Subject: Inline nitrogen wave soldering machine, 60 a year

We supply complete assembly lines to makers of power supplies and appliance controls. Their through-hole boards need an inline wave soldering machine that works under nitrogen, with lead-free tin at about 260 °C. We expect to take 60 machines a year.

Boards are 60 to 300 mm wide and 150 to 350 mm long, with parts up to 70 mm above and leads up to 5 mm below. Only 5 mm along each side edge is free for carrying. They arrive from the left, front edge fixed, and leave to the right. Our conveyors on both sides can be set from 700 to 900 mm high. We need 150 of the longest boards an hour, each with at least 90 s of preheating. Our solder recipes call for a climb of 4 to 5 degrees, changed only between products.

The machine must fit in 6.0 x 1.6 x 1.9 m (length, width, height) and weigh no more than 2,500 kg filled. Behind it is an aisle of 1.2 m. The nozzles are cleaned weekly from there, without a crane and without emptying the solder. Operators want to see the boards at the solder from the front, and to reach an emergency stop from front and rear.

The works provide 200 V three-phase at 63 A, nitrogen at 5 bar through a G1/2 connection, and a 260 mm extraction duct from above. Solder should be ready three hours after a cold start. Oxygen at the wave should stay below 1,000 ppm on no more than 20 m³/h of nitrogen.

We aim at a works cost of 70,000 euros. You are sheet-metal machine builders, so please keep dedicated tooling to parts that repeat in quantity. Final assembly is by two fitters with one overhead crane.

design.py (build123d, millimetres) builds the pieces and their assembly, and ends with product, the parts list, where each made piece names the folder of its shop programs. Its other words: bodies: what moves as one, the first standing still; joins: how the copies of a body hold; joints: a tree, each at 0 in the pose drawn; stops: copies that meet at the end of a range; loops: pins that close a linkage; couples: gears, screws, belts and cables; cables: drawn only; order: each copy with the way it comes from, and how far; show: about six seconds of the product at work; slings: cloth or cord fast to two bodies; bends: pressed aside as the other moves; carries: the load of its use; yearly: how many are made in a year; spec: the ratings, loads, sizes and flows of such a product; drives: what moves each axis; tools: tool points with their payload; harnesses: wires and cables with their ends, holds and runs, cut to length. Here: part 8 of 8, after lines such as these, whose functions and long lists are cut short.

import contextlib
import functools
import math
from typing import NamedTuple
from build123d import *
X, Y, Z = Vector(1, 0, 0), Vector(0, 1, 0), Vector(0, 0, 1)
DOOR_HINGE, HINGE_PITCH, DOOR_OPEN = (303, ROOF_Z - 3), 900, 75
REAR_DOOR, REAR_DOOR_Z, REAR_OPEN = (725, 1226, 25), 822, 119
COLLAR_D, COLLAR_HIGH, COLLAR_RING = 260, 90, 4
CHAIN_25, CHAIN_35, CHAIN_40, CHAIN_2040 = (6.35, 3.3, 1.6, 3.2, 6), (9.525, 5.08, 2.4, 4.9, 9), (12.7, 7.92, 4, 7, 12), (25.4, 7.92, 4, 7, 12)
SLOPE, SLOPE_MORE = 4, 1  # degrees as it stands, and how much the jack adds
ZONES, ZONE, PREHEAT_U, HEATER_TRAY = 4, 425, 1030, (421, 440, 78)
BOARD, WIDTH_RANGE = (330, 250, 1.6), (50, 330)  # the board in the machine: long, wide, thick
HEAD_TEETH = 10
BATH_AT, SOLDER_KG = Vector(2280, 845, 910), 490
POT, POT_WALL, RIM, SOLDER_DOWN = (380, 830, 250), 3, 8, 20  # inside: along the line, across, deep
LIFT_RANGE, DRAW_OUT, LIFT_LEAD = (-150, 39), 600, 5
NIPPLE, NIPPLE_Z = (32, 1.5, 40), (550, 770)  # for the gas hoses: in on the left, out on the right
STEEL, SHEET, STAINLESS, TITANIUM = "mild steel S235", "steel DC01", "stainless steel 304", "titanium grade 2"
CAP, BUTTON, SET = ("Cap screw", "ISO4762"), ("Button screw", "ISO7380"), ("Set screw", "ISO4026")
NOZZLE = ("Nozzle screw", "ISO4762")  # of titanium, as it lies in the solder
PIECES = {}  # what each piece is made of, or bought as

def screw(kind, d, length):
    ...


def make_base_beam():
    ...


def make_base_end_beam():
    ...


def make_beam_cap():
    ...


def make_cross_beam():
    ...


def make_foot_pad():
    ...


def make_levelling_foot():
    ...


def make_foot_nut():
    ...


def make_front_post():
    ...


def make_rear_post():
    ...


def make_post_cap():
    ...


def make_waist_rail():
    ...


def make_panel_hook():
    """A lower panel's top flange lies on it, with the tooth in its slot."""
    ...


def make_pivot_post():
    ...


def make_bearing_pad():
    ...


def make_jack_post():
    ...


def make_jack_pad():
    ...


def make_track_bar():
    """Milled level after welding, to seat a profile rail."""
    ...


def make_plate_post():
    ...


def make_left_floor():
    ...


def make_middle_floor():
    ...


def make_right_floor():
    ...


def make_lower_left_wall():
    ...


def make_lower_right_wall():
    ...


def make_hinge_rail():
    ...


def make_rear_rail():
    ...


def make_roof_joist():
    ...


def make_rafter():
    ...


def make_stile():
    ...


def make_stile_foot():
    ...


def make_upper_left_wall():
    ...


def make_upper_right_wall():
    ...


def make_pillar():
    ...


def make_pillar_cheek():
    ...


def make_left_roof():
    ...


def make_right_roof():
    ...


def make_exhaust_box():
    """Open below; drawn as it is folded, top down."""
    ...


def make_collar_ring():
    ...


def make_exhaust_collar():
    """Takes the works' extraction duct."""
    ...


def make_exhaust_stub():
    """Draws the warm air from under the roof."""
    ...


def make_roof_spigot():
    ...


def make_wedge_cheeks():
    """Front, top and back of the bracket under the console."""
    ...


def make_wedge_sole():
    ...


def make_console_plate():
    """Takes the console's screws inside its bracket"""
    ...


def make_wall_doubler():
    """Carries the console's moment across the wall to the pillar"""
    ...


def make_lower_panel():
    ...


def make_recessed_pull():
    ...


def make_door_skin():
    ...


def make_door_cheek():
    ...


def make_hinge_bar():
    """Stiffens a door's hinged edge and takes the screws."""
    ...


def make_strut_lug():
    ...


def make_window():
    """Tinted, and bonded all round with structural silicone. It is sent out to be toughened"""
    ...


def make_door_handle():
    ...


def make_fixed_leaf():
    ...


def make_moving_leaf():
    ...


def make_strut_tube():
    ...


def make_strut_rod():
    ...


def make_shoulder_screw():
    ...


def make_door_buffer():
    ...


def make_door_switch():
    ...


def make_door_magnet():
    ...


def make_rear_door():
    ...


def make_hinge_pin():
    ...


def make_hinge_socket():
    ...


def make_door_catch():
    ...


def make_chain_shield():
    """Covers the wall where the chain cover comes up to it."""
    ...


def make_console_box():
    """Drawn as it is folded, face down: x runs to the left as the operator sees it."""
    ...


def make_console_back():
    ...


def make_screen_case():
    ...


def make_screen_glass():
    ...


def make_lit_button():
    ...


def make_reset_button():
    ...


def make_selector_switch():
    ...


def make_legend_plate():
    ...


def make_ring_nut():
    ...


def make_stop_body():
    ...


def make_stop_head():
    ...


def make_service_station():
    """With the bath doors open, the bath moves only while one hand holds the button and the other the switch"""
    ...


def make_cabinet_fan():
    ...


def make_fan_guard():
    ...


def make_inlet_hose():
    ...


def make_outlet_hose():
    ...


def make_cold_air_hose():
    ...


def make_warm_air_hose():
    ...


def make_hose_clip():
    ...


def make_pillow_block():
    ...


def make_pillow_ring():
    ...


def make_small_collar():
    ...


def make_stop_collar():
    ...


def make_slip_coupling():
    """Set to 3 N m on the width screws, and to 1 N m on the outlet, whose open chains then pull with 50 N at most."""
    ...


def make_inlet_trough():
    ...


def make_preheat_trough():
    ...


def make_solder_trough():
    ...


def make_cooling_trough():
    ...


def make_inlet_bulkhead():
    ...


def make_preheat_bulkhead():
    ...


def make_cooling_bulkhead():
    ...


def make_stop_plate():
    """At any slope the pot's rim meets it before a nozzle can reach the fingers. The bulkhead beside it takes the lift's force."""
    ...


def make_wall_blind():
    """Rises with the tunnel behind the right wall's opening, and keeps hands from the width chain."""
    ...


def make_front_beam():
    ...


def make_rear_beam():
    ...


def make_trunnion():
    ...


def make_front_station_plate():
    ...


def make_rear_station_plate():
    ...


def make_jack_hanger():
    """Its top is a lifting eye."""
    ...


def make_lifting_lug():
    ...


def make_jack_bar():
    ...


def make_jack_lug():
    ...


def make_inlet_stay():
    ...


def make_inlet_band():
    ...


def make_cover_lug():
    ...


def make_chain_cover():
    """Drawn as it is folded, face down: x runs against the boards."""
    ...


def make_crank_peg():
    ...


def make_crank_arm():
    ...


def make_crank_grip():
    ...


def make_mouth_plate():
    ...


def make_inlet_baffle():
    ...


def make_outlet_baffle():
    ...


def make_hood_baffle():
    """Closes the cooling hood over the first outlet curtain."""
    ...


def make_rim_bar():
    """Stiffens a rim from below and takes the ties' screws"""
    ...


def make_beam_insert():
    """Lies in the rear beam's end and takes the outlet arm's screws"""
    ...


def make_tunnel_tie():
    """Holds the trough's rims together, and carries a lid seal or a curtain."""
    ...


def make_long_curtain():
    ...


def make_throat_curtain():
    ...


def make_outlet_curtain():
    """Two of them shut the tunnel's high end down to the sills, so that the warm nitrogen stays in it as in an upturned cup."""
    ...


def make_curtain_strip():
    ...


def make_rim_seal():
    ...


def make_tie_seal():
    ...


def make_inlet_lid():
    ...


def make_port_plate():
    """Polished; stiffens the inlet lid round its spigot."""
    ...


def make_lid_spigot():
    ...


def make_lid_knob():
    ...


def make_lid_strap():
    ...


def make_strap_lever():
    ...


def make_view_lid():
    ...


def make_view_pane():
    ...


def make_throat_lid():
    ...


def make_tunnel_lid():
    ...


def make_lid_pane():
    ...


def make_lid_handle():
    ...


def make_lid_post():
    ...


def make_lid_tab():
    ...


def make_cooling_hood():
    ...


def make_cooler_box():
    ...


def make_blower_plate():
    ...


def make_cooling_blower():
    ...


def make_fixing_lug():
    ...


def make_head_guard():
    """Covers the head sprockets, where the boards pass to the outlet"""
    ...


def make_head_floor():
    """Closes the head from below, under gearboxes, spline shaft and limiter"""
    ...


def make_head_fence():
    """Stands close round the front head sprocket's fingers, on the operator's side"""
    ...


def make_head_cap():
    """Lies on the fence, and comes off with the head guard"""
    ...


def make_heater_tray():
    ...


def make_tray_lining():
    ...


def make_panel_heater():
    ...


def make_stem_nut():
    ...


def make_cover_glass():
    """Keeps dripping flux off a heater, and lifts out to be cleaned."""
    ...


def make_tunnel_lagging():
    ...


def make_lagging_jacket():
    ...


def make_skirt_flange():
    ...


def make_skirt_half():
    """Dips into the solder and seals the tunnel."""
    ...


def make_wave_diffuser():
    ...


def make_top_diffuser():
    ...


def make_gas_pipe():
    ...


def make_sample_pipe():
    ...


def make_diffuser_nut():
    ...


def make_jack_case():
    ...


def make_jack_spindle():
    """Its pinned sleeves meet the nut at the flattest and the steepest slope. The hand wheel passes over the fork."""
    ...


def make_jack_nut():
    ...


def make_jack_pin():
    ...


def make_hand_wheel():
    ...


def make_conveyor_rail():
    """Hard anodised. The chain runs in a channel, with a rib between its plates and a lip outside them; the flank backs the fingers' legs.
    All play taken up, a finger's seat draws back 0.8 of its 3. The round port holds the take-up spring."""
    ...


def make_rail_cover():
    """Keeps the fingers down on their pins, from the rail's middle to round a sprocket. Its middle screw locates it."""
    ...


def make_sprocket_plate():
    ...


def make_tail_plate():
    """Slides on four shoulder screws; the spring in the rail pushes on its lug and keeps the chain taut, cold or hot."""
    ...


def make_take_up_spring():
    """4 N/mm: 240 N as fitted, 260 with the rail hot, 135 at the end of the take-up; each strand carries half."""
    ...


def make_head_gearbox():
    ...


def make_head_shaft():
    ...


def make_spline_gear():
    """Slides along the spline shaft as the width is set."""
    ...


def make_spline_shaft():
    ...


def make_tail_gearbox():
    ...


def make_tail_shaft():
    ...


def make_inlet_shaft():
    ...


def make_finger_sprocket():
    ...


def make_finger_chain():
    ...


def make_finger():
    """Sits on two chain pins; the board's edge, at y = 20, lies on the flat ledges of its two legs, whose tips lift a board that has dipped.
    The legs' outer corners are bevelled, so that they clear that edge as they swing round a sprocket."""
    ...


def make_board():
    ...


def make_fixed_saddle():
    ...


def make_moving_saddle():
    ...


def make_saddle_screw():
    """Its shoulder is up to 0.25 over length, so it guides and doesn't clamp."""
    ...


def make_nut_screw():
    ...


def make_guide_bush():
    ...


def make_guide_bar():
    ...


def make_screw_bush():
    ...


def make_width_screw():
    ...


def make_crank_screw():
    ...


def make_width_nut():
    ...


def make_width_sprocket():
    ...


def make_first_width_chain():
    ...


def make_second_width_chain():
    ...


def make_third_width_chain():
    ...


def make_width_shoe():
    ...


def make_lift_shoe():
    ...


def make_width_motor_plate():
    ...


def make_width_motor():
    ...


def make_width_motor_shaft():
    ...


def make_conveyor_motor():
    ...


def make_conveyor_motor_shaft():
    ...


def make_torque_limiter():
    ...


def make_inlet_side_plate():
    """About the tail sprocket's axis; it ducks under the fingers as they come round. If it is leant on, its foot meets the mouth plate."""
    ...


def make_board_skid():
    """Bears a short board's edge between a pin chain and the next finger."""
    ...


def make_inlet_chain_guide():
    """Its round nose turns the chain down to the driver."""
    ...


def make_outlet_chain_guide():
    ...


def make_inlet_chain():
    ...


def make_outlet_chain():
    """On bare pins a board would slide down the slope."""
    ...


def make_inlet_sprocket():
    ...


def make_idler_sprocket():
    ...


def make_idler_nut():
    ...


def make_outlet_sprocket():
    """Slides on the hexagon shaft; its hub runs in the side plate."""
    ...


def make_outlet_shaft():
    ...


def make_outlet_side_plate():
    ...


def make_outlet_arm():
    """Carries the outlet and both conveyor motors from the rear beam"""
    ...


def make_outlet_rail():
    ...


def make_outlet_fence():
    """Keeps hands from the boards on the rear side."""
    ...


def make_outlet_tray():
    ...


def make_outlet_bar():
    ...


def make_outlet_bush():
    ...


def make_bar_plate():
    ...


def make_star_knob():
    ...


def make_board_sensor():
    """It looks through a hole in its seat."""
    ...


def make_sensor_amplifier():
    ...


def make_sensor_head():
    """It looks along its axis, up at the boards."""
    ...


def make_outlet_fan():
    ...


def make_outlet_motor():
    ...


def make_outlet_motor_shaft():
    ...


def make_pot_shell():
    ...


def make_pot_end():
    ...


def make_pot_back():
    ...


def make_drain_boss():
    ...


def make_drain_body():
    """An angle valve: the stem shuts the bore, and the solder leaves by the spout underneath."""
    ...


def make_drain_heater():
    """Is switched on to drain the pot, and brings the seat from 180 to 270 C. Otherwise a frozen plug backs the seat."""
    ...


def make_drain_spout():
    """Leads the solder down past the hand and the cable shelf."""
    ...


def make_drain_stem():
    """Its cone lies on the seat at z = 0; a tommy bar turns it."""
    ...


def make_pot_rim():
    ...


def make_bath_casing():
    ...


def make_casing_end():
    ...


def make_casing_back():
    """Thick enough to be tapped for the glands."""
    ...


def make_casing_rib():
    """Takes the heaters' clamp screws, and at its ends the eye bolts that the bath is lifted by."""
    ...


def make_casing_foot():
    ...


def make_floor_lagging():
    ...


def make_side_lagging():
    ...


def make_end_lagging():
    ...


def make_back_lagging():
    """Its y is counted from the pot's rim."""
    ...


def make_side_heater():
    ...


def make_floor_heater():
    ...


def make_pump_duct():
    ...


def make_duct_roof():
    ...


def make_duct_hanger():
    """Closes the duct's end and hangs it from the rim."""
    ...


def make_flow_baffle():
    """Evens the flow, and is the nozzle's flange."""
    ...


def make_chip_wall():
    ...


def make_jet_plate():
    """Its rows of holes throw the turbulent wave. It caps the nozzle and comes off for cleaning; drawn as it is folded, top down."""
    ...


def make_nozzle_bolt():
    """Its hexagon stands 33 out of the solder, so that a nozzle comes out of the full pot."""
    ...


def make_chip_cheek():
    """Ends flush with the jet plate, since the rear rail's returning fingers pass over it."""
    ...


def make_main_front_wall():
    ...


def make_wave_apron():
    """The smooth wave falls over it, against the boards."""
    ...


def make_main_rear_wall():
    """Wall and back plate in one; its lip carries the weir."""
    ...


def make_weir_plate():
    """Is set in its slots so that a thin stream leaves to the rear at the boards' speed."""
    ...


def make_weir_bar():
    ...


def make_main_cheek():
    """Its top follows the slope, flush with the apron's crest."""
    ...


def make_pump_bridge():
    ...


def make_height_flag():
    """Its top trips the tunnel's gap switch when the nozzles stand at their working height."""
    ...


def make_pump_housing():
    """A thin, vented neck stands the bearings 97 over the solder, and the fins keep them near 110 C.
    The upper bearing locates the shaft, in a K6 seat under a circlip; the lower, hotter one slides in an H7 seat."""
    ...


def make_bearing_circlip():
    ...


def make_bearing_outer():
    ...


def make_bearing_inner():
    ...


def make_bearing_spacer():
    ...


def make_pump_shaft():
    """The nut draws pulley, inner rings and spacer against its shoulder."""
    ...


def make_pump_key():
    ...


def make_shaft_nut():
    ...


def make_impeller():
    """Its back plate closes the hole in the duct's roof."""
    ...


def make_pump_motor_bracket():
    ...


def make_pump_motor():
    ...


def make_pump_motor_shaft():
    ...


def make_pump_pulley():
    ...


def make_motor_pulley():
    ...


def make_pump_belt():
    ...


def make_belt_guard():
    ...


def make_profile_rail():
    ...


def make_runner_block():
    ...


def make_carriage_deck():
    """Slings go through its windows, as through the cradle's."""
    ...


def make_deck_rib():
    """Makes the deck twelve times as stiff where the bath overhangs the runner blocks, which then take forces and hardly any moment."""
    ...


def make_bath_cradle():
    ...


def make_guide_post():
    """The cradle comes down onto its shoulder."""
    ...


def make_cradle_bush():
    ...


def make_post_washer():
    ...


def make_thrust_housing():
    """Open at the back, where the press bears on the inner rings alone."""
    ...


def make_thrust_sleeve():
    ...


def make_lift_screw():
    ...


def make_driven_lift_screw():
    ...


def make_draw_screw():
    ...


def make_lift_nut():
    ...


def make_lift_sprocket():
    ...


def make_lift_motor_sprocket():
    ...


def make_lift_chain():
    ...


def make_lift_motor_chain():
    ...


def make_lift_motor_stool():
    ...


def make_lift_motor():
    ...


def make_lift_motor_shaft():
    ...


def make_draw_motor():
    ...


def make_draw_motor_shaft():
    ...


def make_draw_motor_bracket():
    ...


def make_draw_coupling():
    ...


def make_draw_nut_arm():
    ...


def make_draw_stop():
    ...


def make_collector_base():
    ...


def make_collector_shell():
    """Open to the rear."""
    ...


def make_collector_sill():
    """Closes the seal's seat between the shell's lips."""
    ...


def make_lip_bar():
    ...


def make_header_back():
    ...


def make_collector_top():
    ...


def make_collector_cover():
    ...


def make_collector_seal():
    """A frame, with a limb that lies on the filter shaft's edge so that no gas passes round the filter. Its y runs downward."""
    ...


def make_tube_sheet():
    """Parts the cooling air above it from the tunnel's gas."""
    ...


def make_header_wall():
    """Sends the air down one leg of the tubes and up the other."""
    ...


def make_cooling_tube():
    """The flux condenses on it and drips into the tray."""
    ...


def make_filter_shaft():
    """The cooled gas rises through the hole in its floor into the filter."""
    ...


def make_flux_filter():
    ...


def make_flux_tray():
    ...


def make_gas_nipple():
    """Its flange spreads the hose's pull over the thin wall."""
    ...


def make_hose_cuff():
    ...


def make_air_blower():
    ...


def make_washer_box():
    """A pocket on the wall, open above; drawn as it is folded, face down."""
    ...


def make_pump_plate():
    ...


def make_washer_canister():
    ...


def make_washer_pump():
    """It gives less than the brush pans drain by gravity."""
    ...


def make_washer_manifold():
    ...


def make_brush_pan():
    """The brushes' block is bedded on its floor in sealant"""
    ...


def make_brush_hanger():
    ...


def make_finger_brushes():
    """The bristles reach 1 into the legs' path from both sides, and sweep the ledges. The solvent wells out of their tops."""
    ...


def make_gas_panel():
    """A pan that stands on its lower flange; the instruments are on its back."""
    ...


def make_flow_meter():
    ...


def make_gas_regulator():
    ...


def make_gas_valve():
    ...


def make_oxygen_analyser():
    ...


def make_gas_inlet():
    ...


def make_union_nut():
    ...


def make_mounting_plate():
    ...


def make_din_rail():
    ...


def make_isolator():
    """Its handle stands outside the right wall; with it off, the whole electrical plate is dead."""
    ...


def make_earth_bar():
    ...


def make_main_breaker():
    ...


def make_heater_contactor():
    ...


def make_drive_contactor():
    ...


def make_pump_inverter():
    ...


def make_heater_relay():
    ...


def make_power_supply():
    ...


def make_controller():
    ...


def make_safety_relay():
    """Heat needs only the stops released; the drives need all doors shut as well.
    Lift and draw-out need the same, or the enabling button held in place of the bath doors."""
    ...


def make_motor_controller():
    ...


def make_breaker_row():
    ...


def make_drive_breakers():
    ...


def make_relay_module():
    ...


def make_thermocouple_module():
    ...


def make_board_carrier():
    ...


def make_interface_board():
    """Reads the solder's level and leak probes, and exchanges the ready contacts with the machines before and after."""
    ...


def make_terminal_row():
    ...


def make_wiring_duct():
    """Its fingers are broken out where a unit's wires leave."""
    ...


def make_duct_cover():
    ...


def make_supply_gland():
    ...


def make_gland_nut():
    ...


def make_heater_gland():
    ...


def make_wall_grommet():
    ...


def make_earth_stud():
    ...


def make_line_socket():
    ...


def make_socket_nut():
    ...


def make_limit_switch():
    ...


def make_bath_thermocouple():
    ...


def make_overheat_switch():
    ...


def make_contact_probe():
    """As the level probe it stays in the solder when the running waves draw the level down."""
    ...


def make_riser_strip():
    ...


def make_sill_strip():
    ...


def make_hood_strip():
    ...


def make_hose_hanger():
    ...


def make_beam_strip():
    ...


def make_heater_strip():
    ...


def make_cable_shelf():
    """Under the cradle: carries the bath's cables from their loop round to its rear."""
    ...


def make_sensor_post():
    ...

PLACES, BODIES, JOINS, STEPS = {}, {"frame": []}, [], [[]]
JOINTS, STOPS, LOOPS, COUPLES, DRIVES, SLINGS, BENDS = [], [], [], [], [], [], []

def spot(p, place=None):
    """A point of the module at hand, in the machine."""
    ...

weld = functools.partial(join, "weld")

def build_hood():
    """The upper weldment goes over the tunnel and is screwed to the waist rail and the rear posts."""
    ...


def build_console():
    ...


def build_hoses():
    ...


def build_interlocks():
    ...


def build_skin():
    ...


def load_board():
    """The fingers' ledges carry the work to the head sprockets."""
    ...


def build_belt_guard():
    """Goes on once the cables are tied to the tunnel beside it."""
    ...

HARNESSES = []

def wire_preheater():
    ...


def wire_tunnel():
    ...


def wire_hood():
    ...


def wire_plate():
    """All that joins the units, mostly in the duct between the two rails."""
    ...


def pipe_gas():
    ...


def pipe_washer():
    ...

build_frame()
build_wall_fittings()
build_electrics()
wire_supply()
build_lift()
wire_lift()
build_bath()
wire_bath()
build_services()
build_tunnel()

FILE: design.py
wire_preheater()
wire_tunnel()
build_belt_guard()
pipe_washer()
build_hood()
build_hoses()
pipe_gas()
build_console()
build_interlocks()
wire_hood()
wire_plate()
build_skin()
load_board()


def placed(make):
    return [place * make() for name, place in PLACES.items() if name.rpartition("-")[0] == make.name]


if __name__ == "__main__":
    assembly = Compound(children=[
        *placed(make_base_beam),  # Base beam
        *placed(make_base_end_beam),  # Base end beam
        *placed(make_beam_cap),  # Beam cap
        *placed(make_cross_beam),  # Cross beam
        *placed(make_foot_pad),  # Foot pad
        *placed(make_levelling_foot),  # Levelling foot
        *placed(make_foot_nut),  # Foot nut
        *placed(make_front_post),  # Front post
        *placed(make_rear_post),  # Rear post
        *placed(make_post_cap),  # Post cap
        *placed(make_waist_rail),  # Waist rail
        *placed(make_panel_hook),  # Panel hook
        *placed(make_pivot_post),  # Pivot post
        *placed(make_bearing_pad),  # Bearing pad
        *placed(make_jack_post),  # Jack post
        *placed(make_jack_pad),  # Jack pad
        *placed(make_track_bar),  # Track bar
        *placed(make_plate_post),  # Plate post
        *placed(make_left_floor),  # Left floor
        *placed(make_middle_floor),  # Middle floor
        *placed(make_right_floor),  # Right floor
        *placed(make_lower_left_wall),  # Lower left wall
        *placed(make_lower_right_wall),  # Lower right wall
        *placed(make_hinge_rail),  # Hinge rail
        *placed(make_rear_rail),  # Rear rail
        *placed(make_roof_joist),  # Roof joist
        *placed(make_rafter),  # Rafter
        *placed(make_stile),  # Stile
        *placed(make_stile_foot),  # Stile foot
        *placed(make_upper_left_wall),  # Upper left wall
        *placed(make_upper_right_wall),  # Upper right wall
        *placed(make_pillar),  # Pillar
        *placed(make_pillar_cheek),  # Pillar cheek
        *placed(make_left_roof),  # Left roof
        *placed(make_right_roof),  # Right roof
        *placed(make_exhaust_box),  # Exhaust box
        *placed(make_collar_ring),  # Collar ring
        *placed(make_exhaust_collar),  # Exhaust collar
        *placed(make_exhaust_stub),  # Exhaust stub
        *placed(make_roof_spigot),  # Roof spigot
        *placed(make_wedge_cheeks),  # Wedge cheeks
        *placed(make_wedge_sole),  # Wedge sole
        *placed(make_console_plate),  # Console plate
        *placed(make_wall_doubler),  # Wall doubler
        *placed(make_lower_panel),  # Lower panel
        *placed(make_recessed_pull),  # Recessed pull
        *placed(make_door_skin),  # Door skin
        *placed(make_door_cheek),  # Door cheek
        *placed(make_hinge_bar),  # Hinge bar
        *placed(make_strut_lug),  # Strut lug
        *placed(make_window),  # Window
        *placed(make_door_handle),  # Door handle
        *placed(make_fixed_leaf),  # Fixed leaf
        *placed(make_moving_leaf),  # Moving leaf
        *placed(make_strut_tube),  # Strut tube
        *placed(make_strut_rod),  # Strut rod
        *placed(make_shoulder_screw),  # Shoulder screw
        *placed(make_door_buffer),  # Door buffer
        *placed(make_door_switch),  # Door switch
        *placed(make_door_magnet),  # Door magnet
        *placed(make_rear_door),  # Rear door
        *placed(make_hinge_pin),  # Hinge pin
        *placed(make_hinge_socket),  # Hinge socket
        *placed(make_door_catch),  # Door catch
        *placed(make_chain_shield),  # Chain shield
        *placed(make_console_box),  # Console box
        *placed(make_console_back),  # Console back
        *placed(make_screen_case),  # Screen case
        *placed(make_screen_glass),  # Screen glass
        *placed(make_lit_button),  # Lit button
        *placed(make_reset_button),  # Reset button
        *placed(make_selector_switch),  # Selector switch
        *placed(make_legend_plate),  # Legend plate
        *placed(make_ring_nut),  # Ring nut
        *placed(make_stop_body),  # Stop body
        *placed(make_stop_head),  # Stop head
        *placed(make_service_station),  # Service station
        *placed(make_cabinet_fan),  # Cabinet fan
        *placed(make_fan_guard),  # Fan guard
        *placed(make_inlet_hose),  # Inlet hose
        *placed(make_outlet_hose),  # Outlet hose
        *placed(make_cold_air_hose),  # Cold air hose
        *placed(make_warm_air_hose),  # Warm air hose
        *placed(make_hose_clip),  # Hose clip
        *placed(make_pillow_block),  # Pillow block
        *placed(make_pillow_ring),  # Pillow ring
        *placed(make_small_collar),  # Small collar
        *placed(make_stop_collar),  # Stop collar
        *placed(make_slip_coupling),  # Slip coupling
        *placed(make_inlet_trough),  # Inlet trough
        *placed(make_preheat_trough),  # Preheat trough
        *placed(make_solder_trough),  # Solder trough
        *placed(make_cooling_trough),  # Cooling trough
        *placed(make_inlet_bulkhead),  # Inlet bulkhead
        *placed(make_preheat_bulkhead),  # Preheat bulkhead
        *placed(make_cooling_bulkhead),  # Cooling bulkhead
        *placed(make_stop_plate),  # Stop plate
        *placed(make_wall_blind),  # Wall blind
        *placed(make_front_beam),  # Front beam
        *placed(make_rear_beam),  # Rear beam
        *placed(make_trunnion),  # Trunnion
        *placed(make_front_station_plate),  # Front station plate
        *placed(make_rear_station_plate),  # Rear station plate
        *placed(make_jack_hanger),  # Jack hanger
        *placed(make_lifting_lug),  # Lifting lug
        *placed(make_jack_bar),  # Jack bar
        *placed(make_jack_lug),  # Jack lug
        *placed(make_inlet_stay),  # Inlet stay
        *placed(make_inlet_band),  # Inlet band
        *placed(make_cover_lug),  # Cover lug
        *placed(make_chain_cover),  # Chain cover
        *placed(make_crank_peg),  # Crank peg
        *placed(make_crank_arm),  # Crank arm
        *placed(make_crank_grip),  # Crank grip
        *placed(make_mouth_plate),  # Mouth plate
        *placed(make_inlet_baffle),  # Inlet baffle
        *placed(make_outlet_baffle),  # Outlet baffle
        *placed(make_hood_baffle),  # Hood baffle
        *placed(make_rim_bar),  # Rim bar
        *placed(make_beam_insert),  # Beam insert
        *placed(make_tunnel_tie),  # Tunnel tie
        *placed(make_long_curtain),  # Long curtain
        *placed(make_throat_curtain),  # Throat curtain
        *placed(make_outlet_curtain),  # Outlet curtain
        *placed(make_curtain_strip),  # Curtain strip
        *placed(make_rim_seal),  # Rim seal
        *placed(make_tie_seal),  # Tie seal
        *placed(make_inlet_lid),  # Inlet lid
        *placed(make_port_plate),  # Port plate
        *placed(make_lid_spigot),  # Lid spigot
        *placed(make_lid_knob),  # Lid knob
        *placed(make_lid_strap),  # Lid strap
        *placed(make_strap_lever),  # Strap lever
        *placed(make_view_lid),  # View lid
        *placed(make_view_pane),  # View pane
        *placed(make_throat_lid),  # Throat lid
        *placed(make_tunnel_lid),  # Tunnel lid
        *placed(make_lid_pane),  # Lid pane
        *placed(make_lid_handle),  # Lid handle
        *placed(make_lid_post),  # Lid post
        *placed(make_lid_tab),  # Lid tab
        *placed(make_cooling_hood),  # Cooling hood
        *placed(make_cooler_box),  # Cooler box
        *placed(make_blower_plate),  # Blower plate
        *placed(make_cooling_blower),  # Cooling blower
        *placed(make_fixing_lug),  # Fixing lug
        *placed(make_head_guard),  # Head guard
        *placed(make_head_floor),  # Head floor
        *placed(make_head_fence),  # Head fence
        *placed(make_head_cap),  # Head cap
        *placed(make_heater_tray),  # Heater tray
        *placed(make_tray_lining),  # Tray lining
        *placed(make_panel_heater),  # Panel heater
        *placed(make_stem_nut),  # Stem nut
        *placed(make_cover_glass),  # Cover glass
        *placed(make_tunnel_lagging),  # Tunnel lagging
        *placed(make_lagging_jacket),  # Lagging jacket
        *placed(make_skirt_flange),  # Skirt flange
        *placed(make_skirt_half),  # Skirt half
        *placed(make_wave_diffuser),  # Wave diffuser
        *placed(make_top_diffuser),  # Top diffuser
        *placed(make_gas_pipe),  # Gas pipe
        *placed(make_sample_pipe),  # Sample pipe
        *placed(make_diffuser_nut),  # Diffuser nut
        *placed(make_jack_case),  # Jack case
        *placed(make_jack_spindle),  # Jack spindle
        *placed(make_jack_nut),  # Jack nut
        *placed(make_jack_pin),  # Jack pin
        *placed(make_hand_wheel),  # Hand wheel
        *placed(make_conveyor_rail),  # Conveyor rail
        *placed(make_rail_cover),  # Rail cover
        *placed(make_sprocket_plate),  # Sprocket plate
        *placed(make_tail_plate),  # Tail plate
        *placed(make_take_up_spring),  # Take up spring
        *placed(make_head_gearbox),  # Head gearbox
        *placed(make_head_shaft),  # Head shaft
        *placed(make_spline_gear),  # Spline gear
        *placed(make_spline_shaft),  # Spline shaft
        *placed(make_tail_gearbox),  # Tail gearbox
        *placed(make_tail_shaft),  # Tail shaft
        *placed(make_inlet_shaft),  # Inlet shaft
        *placed(make_finger_sprocket),  # Finger sprocket
        *placed(make_finger_chain),  # Finger chain
        *placed(make_finger),  # Finger
        *placed(make_board),  # Board
        *placed(make_fixed_saddle),  # Fixed saddle
        *placed(make_moving_saddle),  # Moving saddle
        *placed(make_saddle_screw),  # Saddle screw
        *placed(make_nut_screw),  # Nut screw
        *placed(make_guide_bush),  # Guide bush
        *placed(make_guide_bar),  # Guide bar
        *placed(make_screw_bush),  # Screw bush
        *placed(make_width_screw),  # Width screw
        *placed(make_crank_screw),  # Crank screw
        *placed(make_width_nut),  # Width nut
        *placed(make_width_sprocket),  # Width sprocket
        *placed(make_first_width_chain),  # First width chain
        *placed(make_second_width_chain),  # Second width chain
        *placed(make_third_width_chain),  # Third width chain
        *placed(make_width_shoe),  # Width shoe
        *placed(make_lift_shoe),  # Lift shoe
        *placed(make_width_motor_plate),  # Width motor plate
        *placed(make_width_motor),  # Width motor
        *placed(make_width_motor_shaft),  # Width motor shaft
        *placed(make_conveyor_motor),  # Conveyor motor
        *placed(make_conveyor_motor_shaft),  # Conveyor motor shaft
        *placed(make_torque_limiter),  # Torque limiter
        *placed(make_inlet_side_plate),  # Inlet side plate
        *placed(make_board_skid),  # Board skid
        *placed(make_inlet_chain_guide),  # Inlet chain guide
        *placed(make_outlet_chain_guide),  # Outlet chain guide
        *placed(make_inlet_chain),  # Inlet chain
        *placed(make_outlet_chain),  # Outlet chain
        *placed(make_inlet_sprocket),  # Inlet sprocket
        *placed(make_idler_sprocket),  # Idler sprocket
        *placed(make_idler_nut),  # Idler nut
        *placed(make_outlet_sprocket),  # Outlet sprocket
        *placed(make_outlet_shaft),  # Outlet shaft
        *placed(make_outlet_side_plate),  # Outlet side plate
        *placed(make_outlet_arm),  # Outlet arm
        *placed(make_outlet_rail),  # Outlet rail
        *placed(make_outlet_fence),  # Outlet fence
        *placed(make_outlet_tray),  # Outlet tray
        *placed(make_outlet_bar),  # Outlet bar
        *placed(make_outlet_bush),  # Outlet bush
        *placed(make_bar_plate),  # Bar plate
        *placed(make_star_knob),  # Star knob
        *placed(make_board_sensor),  # Board sensor
        *placed(make_sensor_amplifier),  # Sensor amplifier
        *placed(make_sensor_head),  # Sensor head
        *placed(make_outlet_fan),  # Outlet fan
        *placed(make_outlet_motor),  # Outlet motor
        *placed(make_outlet_motor_shaft),  # Outlet motor shaft
        *placed(make_pot_shell),  # Pot shell
        *placed(make_pot_end),  # Pot end
        *placed(make_pot_back),  # Pot back
        *placed(make_drain_boss),  # Drain boss
        *placed(make_drain_body),  # Drain body
        *placed(make_drain_heater),  # Drain heater
        *placed(make_drain_spout),  # Drain spout
        *placed(make_drain_stem),  # Drain stem
        *placed(make_pot_rim),  # Pot rim
        *placed(make_bath_casing),  # Bath casing
        *placed(make_casing_end),  # Casing end
        *placed(make_casing_back),  # Casing back
        *placed(make_casing_rib),  # Casing rib
        *placed(make_casing_foot),  # Casing foot
        *placed(make_floor_lagging),  # Floor lagging
        *placed(make_side_lagging),  # Side lagging
        *placed(make_end_lagging),  # End lagging
        *placed(make_back_lagging),  # Back lagging
        *placed(make_side_heater),  # Side heater
        *placed(make_floor_heater),  # Floor heater
        *placed(make_pump_duct),  # Pump duct
        *placed(make_duct_roof),  # Duct roof
        *placed(make_duct_hanger),  # Duct hanger
        *placed(make_flow_baffle),  # Flow baffle
        *placed(make_chip_wall),  # Chip wall
        *placed(make_jet_plate),  # Jet plate
        *placed(make_nozzle_bolt),  # Nozzle bolt
        *placed(make_chip_cheek),  # Chip cheek
        *placed(make_main_front_wall),  # Main front wall
        *placed(make_wave_apron),  # Wave apron
        *placed(make_main_rear_wall),  # Main rear wall
        *placed(make_weir_plate),  # Weir plate
        *placed(make_weir_bar),  # Weir bar
        *placed(make_main_cheek),  # Main cheek
        *placed(make_pump_bridge),  # Pump bridge
        *placed(make_height_flag),  # Height flag
        *placed(make_pump_housing),  # Pump housing
        *placed(make_bearing_circlip),  # Bearing circlip
        *placed(make_bearing_outer),  # Bearing outer
        *placed(make_bearing_inner),  # Bearing inner
        *placed(make_bearing_spacer),  # Bearing spacer
        *placed(make_pump_shaft),  # Pump shaft
        *placed(make_pump_key),  # Pump key
        *placed(make_shaft_nut),  # Shaft nut
        *placed(make_impeller),  # Impeller
        *placed(make_pump_motor_bracket),  # Pump motor bracket
        *placed(make_pump_motor),  # Pump motor
        *placed(make_pump_motor_shaft),  # Pump motor shaft
        *placed(make_pump_pulley),  # Pump pulley
        *placed(make_motor_pulley),  # Motor pulley
        *placed(make_pump_belt),  # Pump belt
        *placed(make_belt_guard),  # Belt guard
        *placed(make_profile_rail),  # Profile rail
        *placed(make_runner_block),  # Runner block
        *placed(make_carriage_deck),  # Carriage deck
        *placed(make_deck_rib),  # Deck rib
        *placed(make_bath_cradle),  # Bath cradle
        *placed(make_guide_post),  # Guide post
        *placed(make_cradle_bush),  # Cradle bush
        *placed(make_post_washer),  # Post washer
        *placed(make_thrust_housing),  # Thrust housing
        *placed(make_thrust_sleeve),  # Thrust sleeve
        *placed(make_lift_screw),  # Lift screw
        *placed(make_driven_lift_screw),  # Driven lift screw
        *placed(make_draw_screw),  # Draw screw
        *placed(make_lift_nut),  # Lift nut
        *placed(make_lift_sprocket),  # Lift sprocket
        *placed(make_lift_motor_sprocket),  # Lift motor sprocket
        *placed(make_lift_chain),  # Lift chain
        *placed(make_lift_motor_chain),  # Lift motor chain
        *placed(make_lift_motor_stool),  # Lift motor stool
        *placed(make_lift_motor),  # Lift motor
        *placed(make_lift_motor_shaft),  # Lift motor shaft
        *placed(make_draw_motor),  # Draw motor
        *placed(make_draw_motor_shaft),  # Draw motor shaft
        *placed(make_draw_motor_bracket),  # Draw motor bracket
        *placed(make_draw_coupling),  # Draw coupling
        *placed(make_draw_nut_arm),  # Draw nut arm
        *placed(make_draw_stop),  # Draw stop
        *placed(make_collector_base),  # Collector base
        *placed(make_collector_shell),  # Collector shell
        *placed(make_collector_sill),  # Collector sill
        *placed(make_lip_bar),  # Lip bar
        *placed(make_header_back),  # Header back
        *placed(make_collector_top),  # Collector top
        *placed(make_collector_cover),  # Collector cover
        *placed(make_collector_seal),  # Collector seal
        *placed(make_tube_sheet),  # Tube sheet
        *placed(make_header_wall),  # Header wall
        *placed(make_cooling_tube),  # Cooling tube
        *placed(make_filter_shaft),  # Filter shaft
        *placed(make_flux_filter),  # Flux filter
        *placed(make_flux_tray),  # Flux tray
        *placed(make_gas_nipple),  # Gas nipple
        *placed(make_hose_cuff),  # Hose cuff
        *placed(make_air_blower),  # Air blower
        *placed(make_washer_box),  # Washer box
        *placed(make_pump_plate),  # Pump plate
        *placed(make_washer_canister),  # Washer canister
        *placed(make_washer_pump),  # Washer pump
        *placed(make_washer_manifold),  # Washer manifold
        *placed(make_brush_pan),  # Brush pan
        *placed(make_brush_hanger),  # Brush hanger
        *placed(make_finger_brushes),  # Finger brushes
        *placed(make_gas_panel),  # Gas panel
        *placed(make_flow_meter),  # Flow meter
        *placed(make_gas_regulator),  # Gas regulator
        *placed(make_gas_valve),  # Gas valve
        *placed(make_oxygen_analyser),  # Oxygen analyser
        *placed(make_gas_inlet),  # Gas inlet
        *placed(make_union_nut),  # Union nut
        *placed(make_mounting_plate),  # Mounting plate
        *placed(make_din_rail),  # Din rail
        *placed(make_isolator),  # Isolator
        *placed(make_earth_bar),  # Earth bar
        *placed(make_main_breaker),  # Main breaker
        *placed(make_heater_contactor),  # Heater contactor
        *placed(make_drive_contactor),  # Drive contactor
        *placed(make_pump_inverter),  # Pump inverter
        *placed(make_heater_relay),  # Heater relay
        *placed(make_power_supply),  # Power supply
        *placed(make_controller),  # Controller
        *placed(make_safety_relay),  # Safety relay
        *placed(make_motor_controller),  # Motor controller
        *placed(make_breaker_row),  # Breaker row
        *placed(make_drive_breakers),  # Drive breakers
        *placed(make_relay_module),  # Relay module
        *placed(make_thermocouple_module),  # Thermocouple module
        *placed(make_board_carrier),  # Board carrier
        *placed(make_interface_board),  # Interface board
        *placed(make_terminal_row),  # Terminal row
        *placed(make_wiring_duct),  # Wiring duct
        *placed(make_duct_cover),  # Duct cover
        *placed(make_supply_gland),  # Supply gland
        *placed(make_gland_nut),  # Gland nut
        *placed(make_heater_gland),  # Heater gland
        *placed(make_wall_grommet),  # Wall grommet
        *placed(make_earth_stud),  # Earth stud
        *placed(make_line_socket),  # Line socket
        *placed(make_socket_nut),  # Socket nut
        *placed(make_limit_switch),  # Limit switch
        *placed(make_bath_thermocouple),  # Bath thermocouple
        *placed(make_overheat_switch),  # Overheat switch
        *placed(make_contact_probe),  # Contact probe
        *placed(make_riser_strip),  # Riser strip
        *placed(make_sill_strip),  # Sill strip
        *placed(make_hood_strip),  # Hood strip
        *placed(make_hose_hanger),  # Hose hanger
        *placed(make_beam_strip),  # Beam strip
        *placed(make_heater_strip),  # Heater strip
        *placed(make_cable_shelf),  # Cable shelf
        *placed(make_sensor_post),  # Sensor post
        *placed(screw(BUTTON, 4, 8)),  # Button screw M4x8
        *placed(screw(BUTTON, 4, 12)),  # Button screw M4x12
        *placed(screw(BUTTON, 5, 10)),  # Button screw M5x10
        *placed(screw(BUTTON, 5, 16)),  # Button screw M5x16
        *placed(screw(BUTTON, 8, 25)),  # Button screw M8x25
        *placed(screw(CAP, 6, 20)),  # Cap screw M6x20
        *placed(screw(CAP, 8, 16)),  # Cap screw M8x16
        *placed(screw(CAP, 8, 25)),  # Cap screw M8x25
        *placed(screw(CAP, 8, 30)),  # Cap screw M8x30
        *placed(screw(CAP, 8, 80)),  # Cap screw M8x80
        *placed(screw(CAP, 10, 25)),  # Cap screw M10x25
        *placed(screw(CAP, 10, 30)),  # Cap screw M10x30
        *placed(screw(NOZZLE, 5, 10)),  # Nozzle screw M5x10
        *placed(screw(SET, 5, 6)),  # Set screw M5x6
        *placed(screw(SET, 8, 60)),  # Set screw M8x60
    ])

product = {
    "name": "Inline nitrogen wave soldering machine",
    "yearly": 60,
    "pieces": PIECES,
    "bodies": BODIES,
    "joins": JOINS,  # set screws, shoulder screws and the screws of motors and fans are put in with thread locker
    "joints": JOINTS,
    "stops": STOPS,
    "loops": LOOPS,
    "couples": COUPLES,
    "slings": SLINGS,  # wire-ribbed cloth hoses, which bend as the tunnel is tilted and are never taut
    "bends": BENDS,
    "drives": DRIVES,
    "tools": [{"on": "Pot shell-1", "at": spot(BATH_AT - Z * (POT[2] + SOLDER_DOWN) / 2), "payload_kg": SOLDER_KG}],
    "carries": [{"on": ["Pot shell-1"], "newtons": round(9.81 * SOLDER_KG, -2)}],

    # Supplies: the works' 200 V three-phase, 54 A, by 4 x 25 to the isolator in the right wall and on to the main breaker of 63 A;
    # from there 16 mm2 to the heater contactor and the drive breakers. 24 V 5 A from the power supply, its 0 V earthed.
    # Earth: each unit, the frame, the hood, the tunnel and the bath have a wire of their own to the earth bar.
    # Four panel heaters, 10 A each (13 A breakers, 3 x 2.5 silicone), and three bath heaters, 15 A each (20 A, 3 x 4 silicone):
    # heater contactor and a relay each. An open door leaves the pot heated; the controller then turns the panel heaters off.
    # Two pump motors, 2.1 A each: drive contactor, an inverter each; 4 x 1.5 screened, in the bath's rolling loop.
    # Conveyor, outlet and width motors, 0.3 to 0.7 A: drive contactor, a motor controller each; 4 x 0.75.
    # Draw motor, 0.7 A, and lift motor with its brake, 0.9 A: bath contactor, a motor controller each; 4 x 0.75 and 6 x 0.75.
    # Two blowers, 0.3 and 1.2 A: both poles through the relay module; 3 x 0.75.
    # Outlet fan and washer pump, 0.75 A at 24 V, or in their place the drain heater, 2.1 A: the relay module; 2 x 0.34 and 2 x 0.5.
    # Gas valve, oxygen analyser, cabinet fans and screen, 1.7 A in all at 24 V: the power supply, the valve by an output; 0.34 screened.
    # Three stops, four doors, two bath doors and the enabling button, four loops of two channels: the safety relay; 4 x 0.34 screened.
    # A stop drops all three contactors, a door those of drives and bath; the enabling button holds the bath's with only the bath doors open.
    # Buttons, the in-out switch, two board sensors, five limit switches and the gap switch: the controller's inputs. Five thermocouples: their module.
    # Level and leak probes, and the line's ready contacts: the interface board. Overheat switch: in the heater contactor's coil.
    # The cables of the gap switch, both probes and the overheat switch end at the bath, and are of silicone.
    "cables": [],

    "harnesses": HARNESSES,
    "order": STEPS[0],
    "show": [
        {"move": {"left door": DOOR_OPEN, "right door": DOOR_OPEN}, "seconds": 1},
        {"move": {"width": WIDTH_RANGE[1] - BOARD[1]}, "seconds": 0.5},
        {"move": {"width": 0}, "seconds": 0.5},
        {"move": {"board": -8 * HEAD_TEETH * CHAIN_2040[0], "conveyor": 8 * 360, "outlet": 7200, "chip pump": 7200, "main pump": 7200},
         "seconds": 3, "steady": True},
        {"move": {"tunnel": SLOPE_MORE}, "seconds": 0.5},
        {"move": {"bath lift": LIFT_RANGE[0], "bath door 1": REAR_OPEN, "bath door 2": REAR_OPEN}, "seconds": 1},
        {"move": {"bath draw": DRAW_OUT}, "seconds": 1},
    ],
    "spec": {
        "size": [5370, 1440, 1705],
        "grams": 1600000,  # without solder
        "volts": 200,
        "watts": 18500,
        # The boards enter and leave about 750 high, under the 900 of placement lines, because they climb through the tunnel.
        "mates": [["Gas inlet-1", "G1/2"], ["Exhaust collar-1", f"duct {COLLAR_D}"], ["Inlet chain-1", "board line"], ["Outlet chain-1", "board line"]],
        "wetted": [name for name in PLACES if PIECES[name.rpartition("-")[0]].get("material") == TITANIUM],
        "meets": ["molten tin", "flux vapour", "N2"],
        "range_c": [20, 300],  # of the bath
        "rpm": 600,  # of the pumps
        "hot": {**{f"Panel heater-{k + 1}": 450 for k in range(ZONES)}, "Floor heater-1": 350, "Side heater-1": 350, "Side heater-2": 350},
        "flows": [{"of": "nitrogen", "bar": 0.005, "bore": 12, **{mouth: spot((0, 0, NIPPLE[2] - 5), PLACES[f"Gas nipple-{k}"])
                                                                  for mouth, k in (("in", 1), ("out", 2))}}],
    },
}
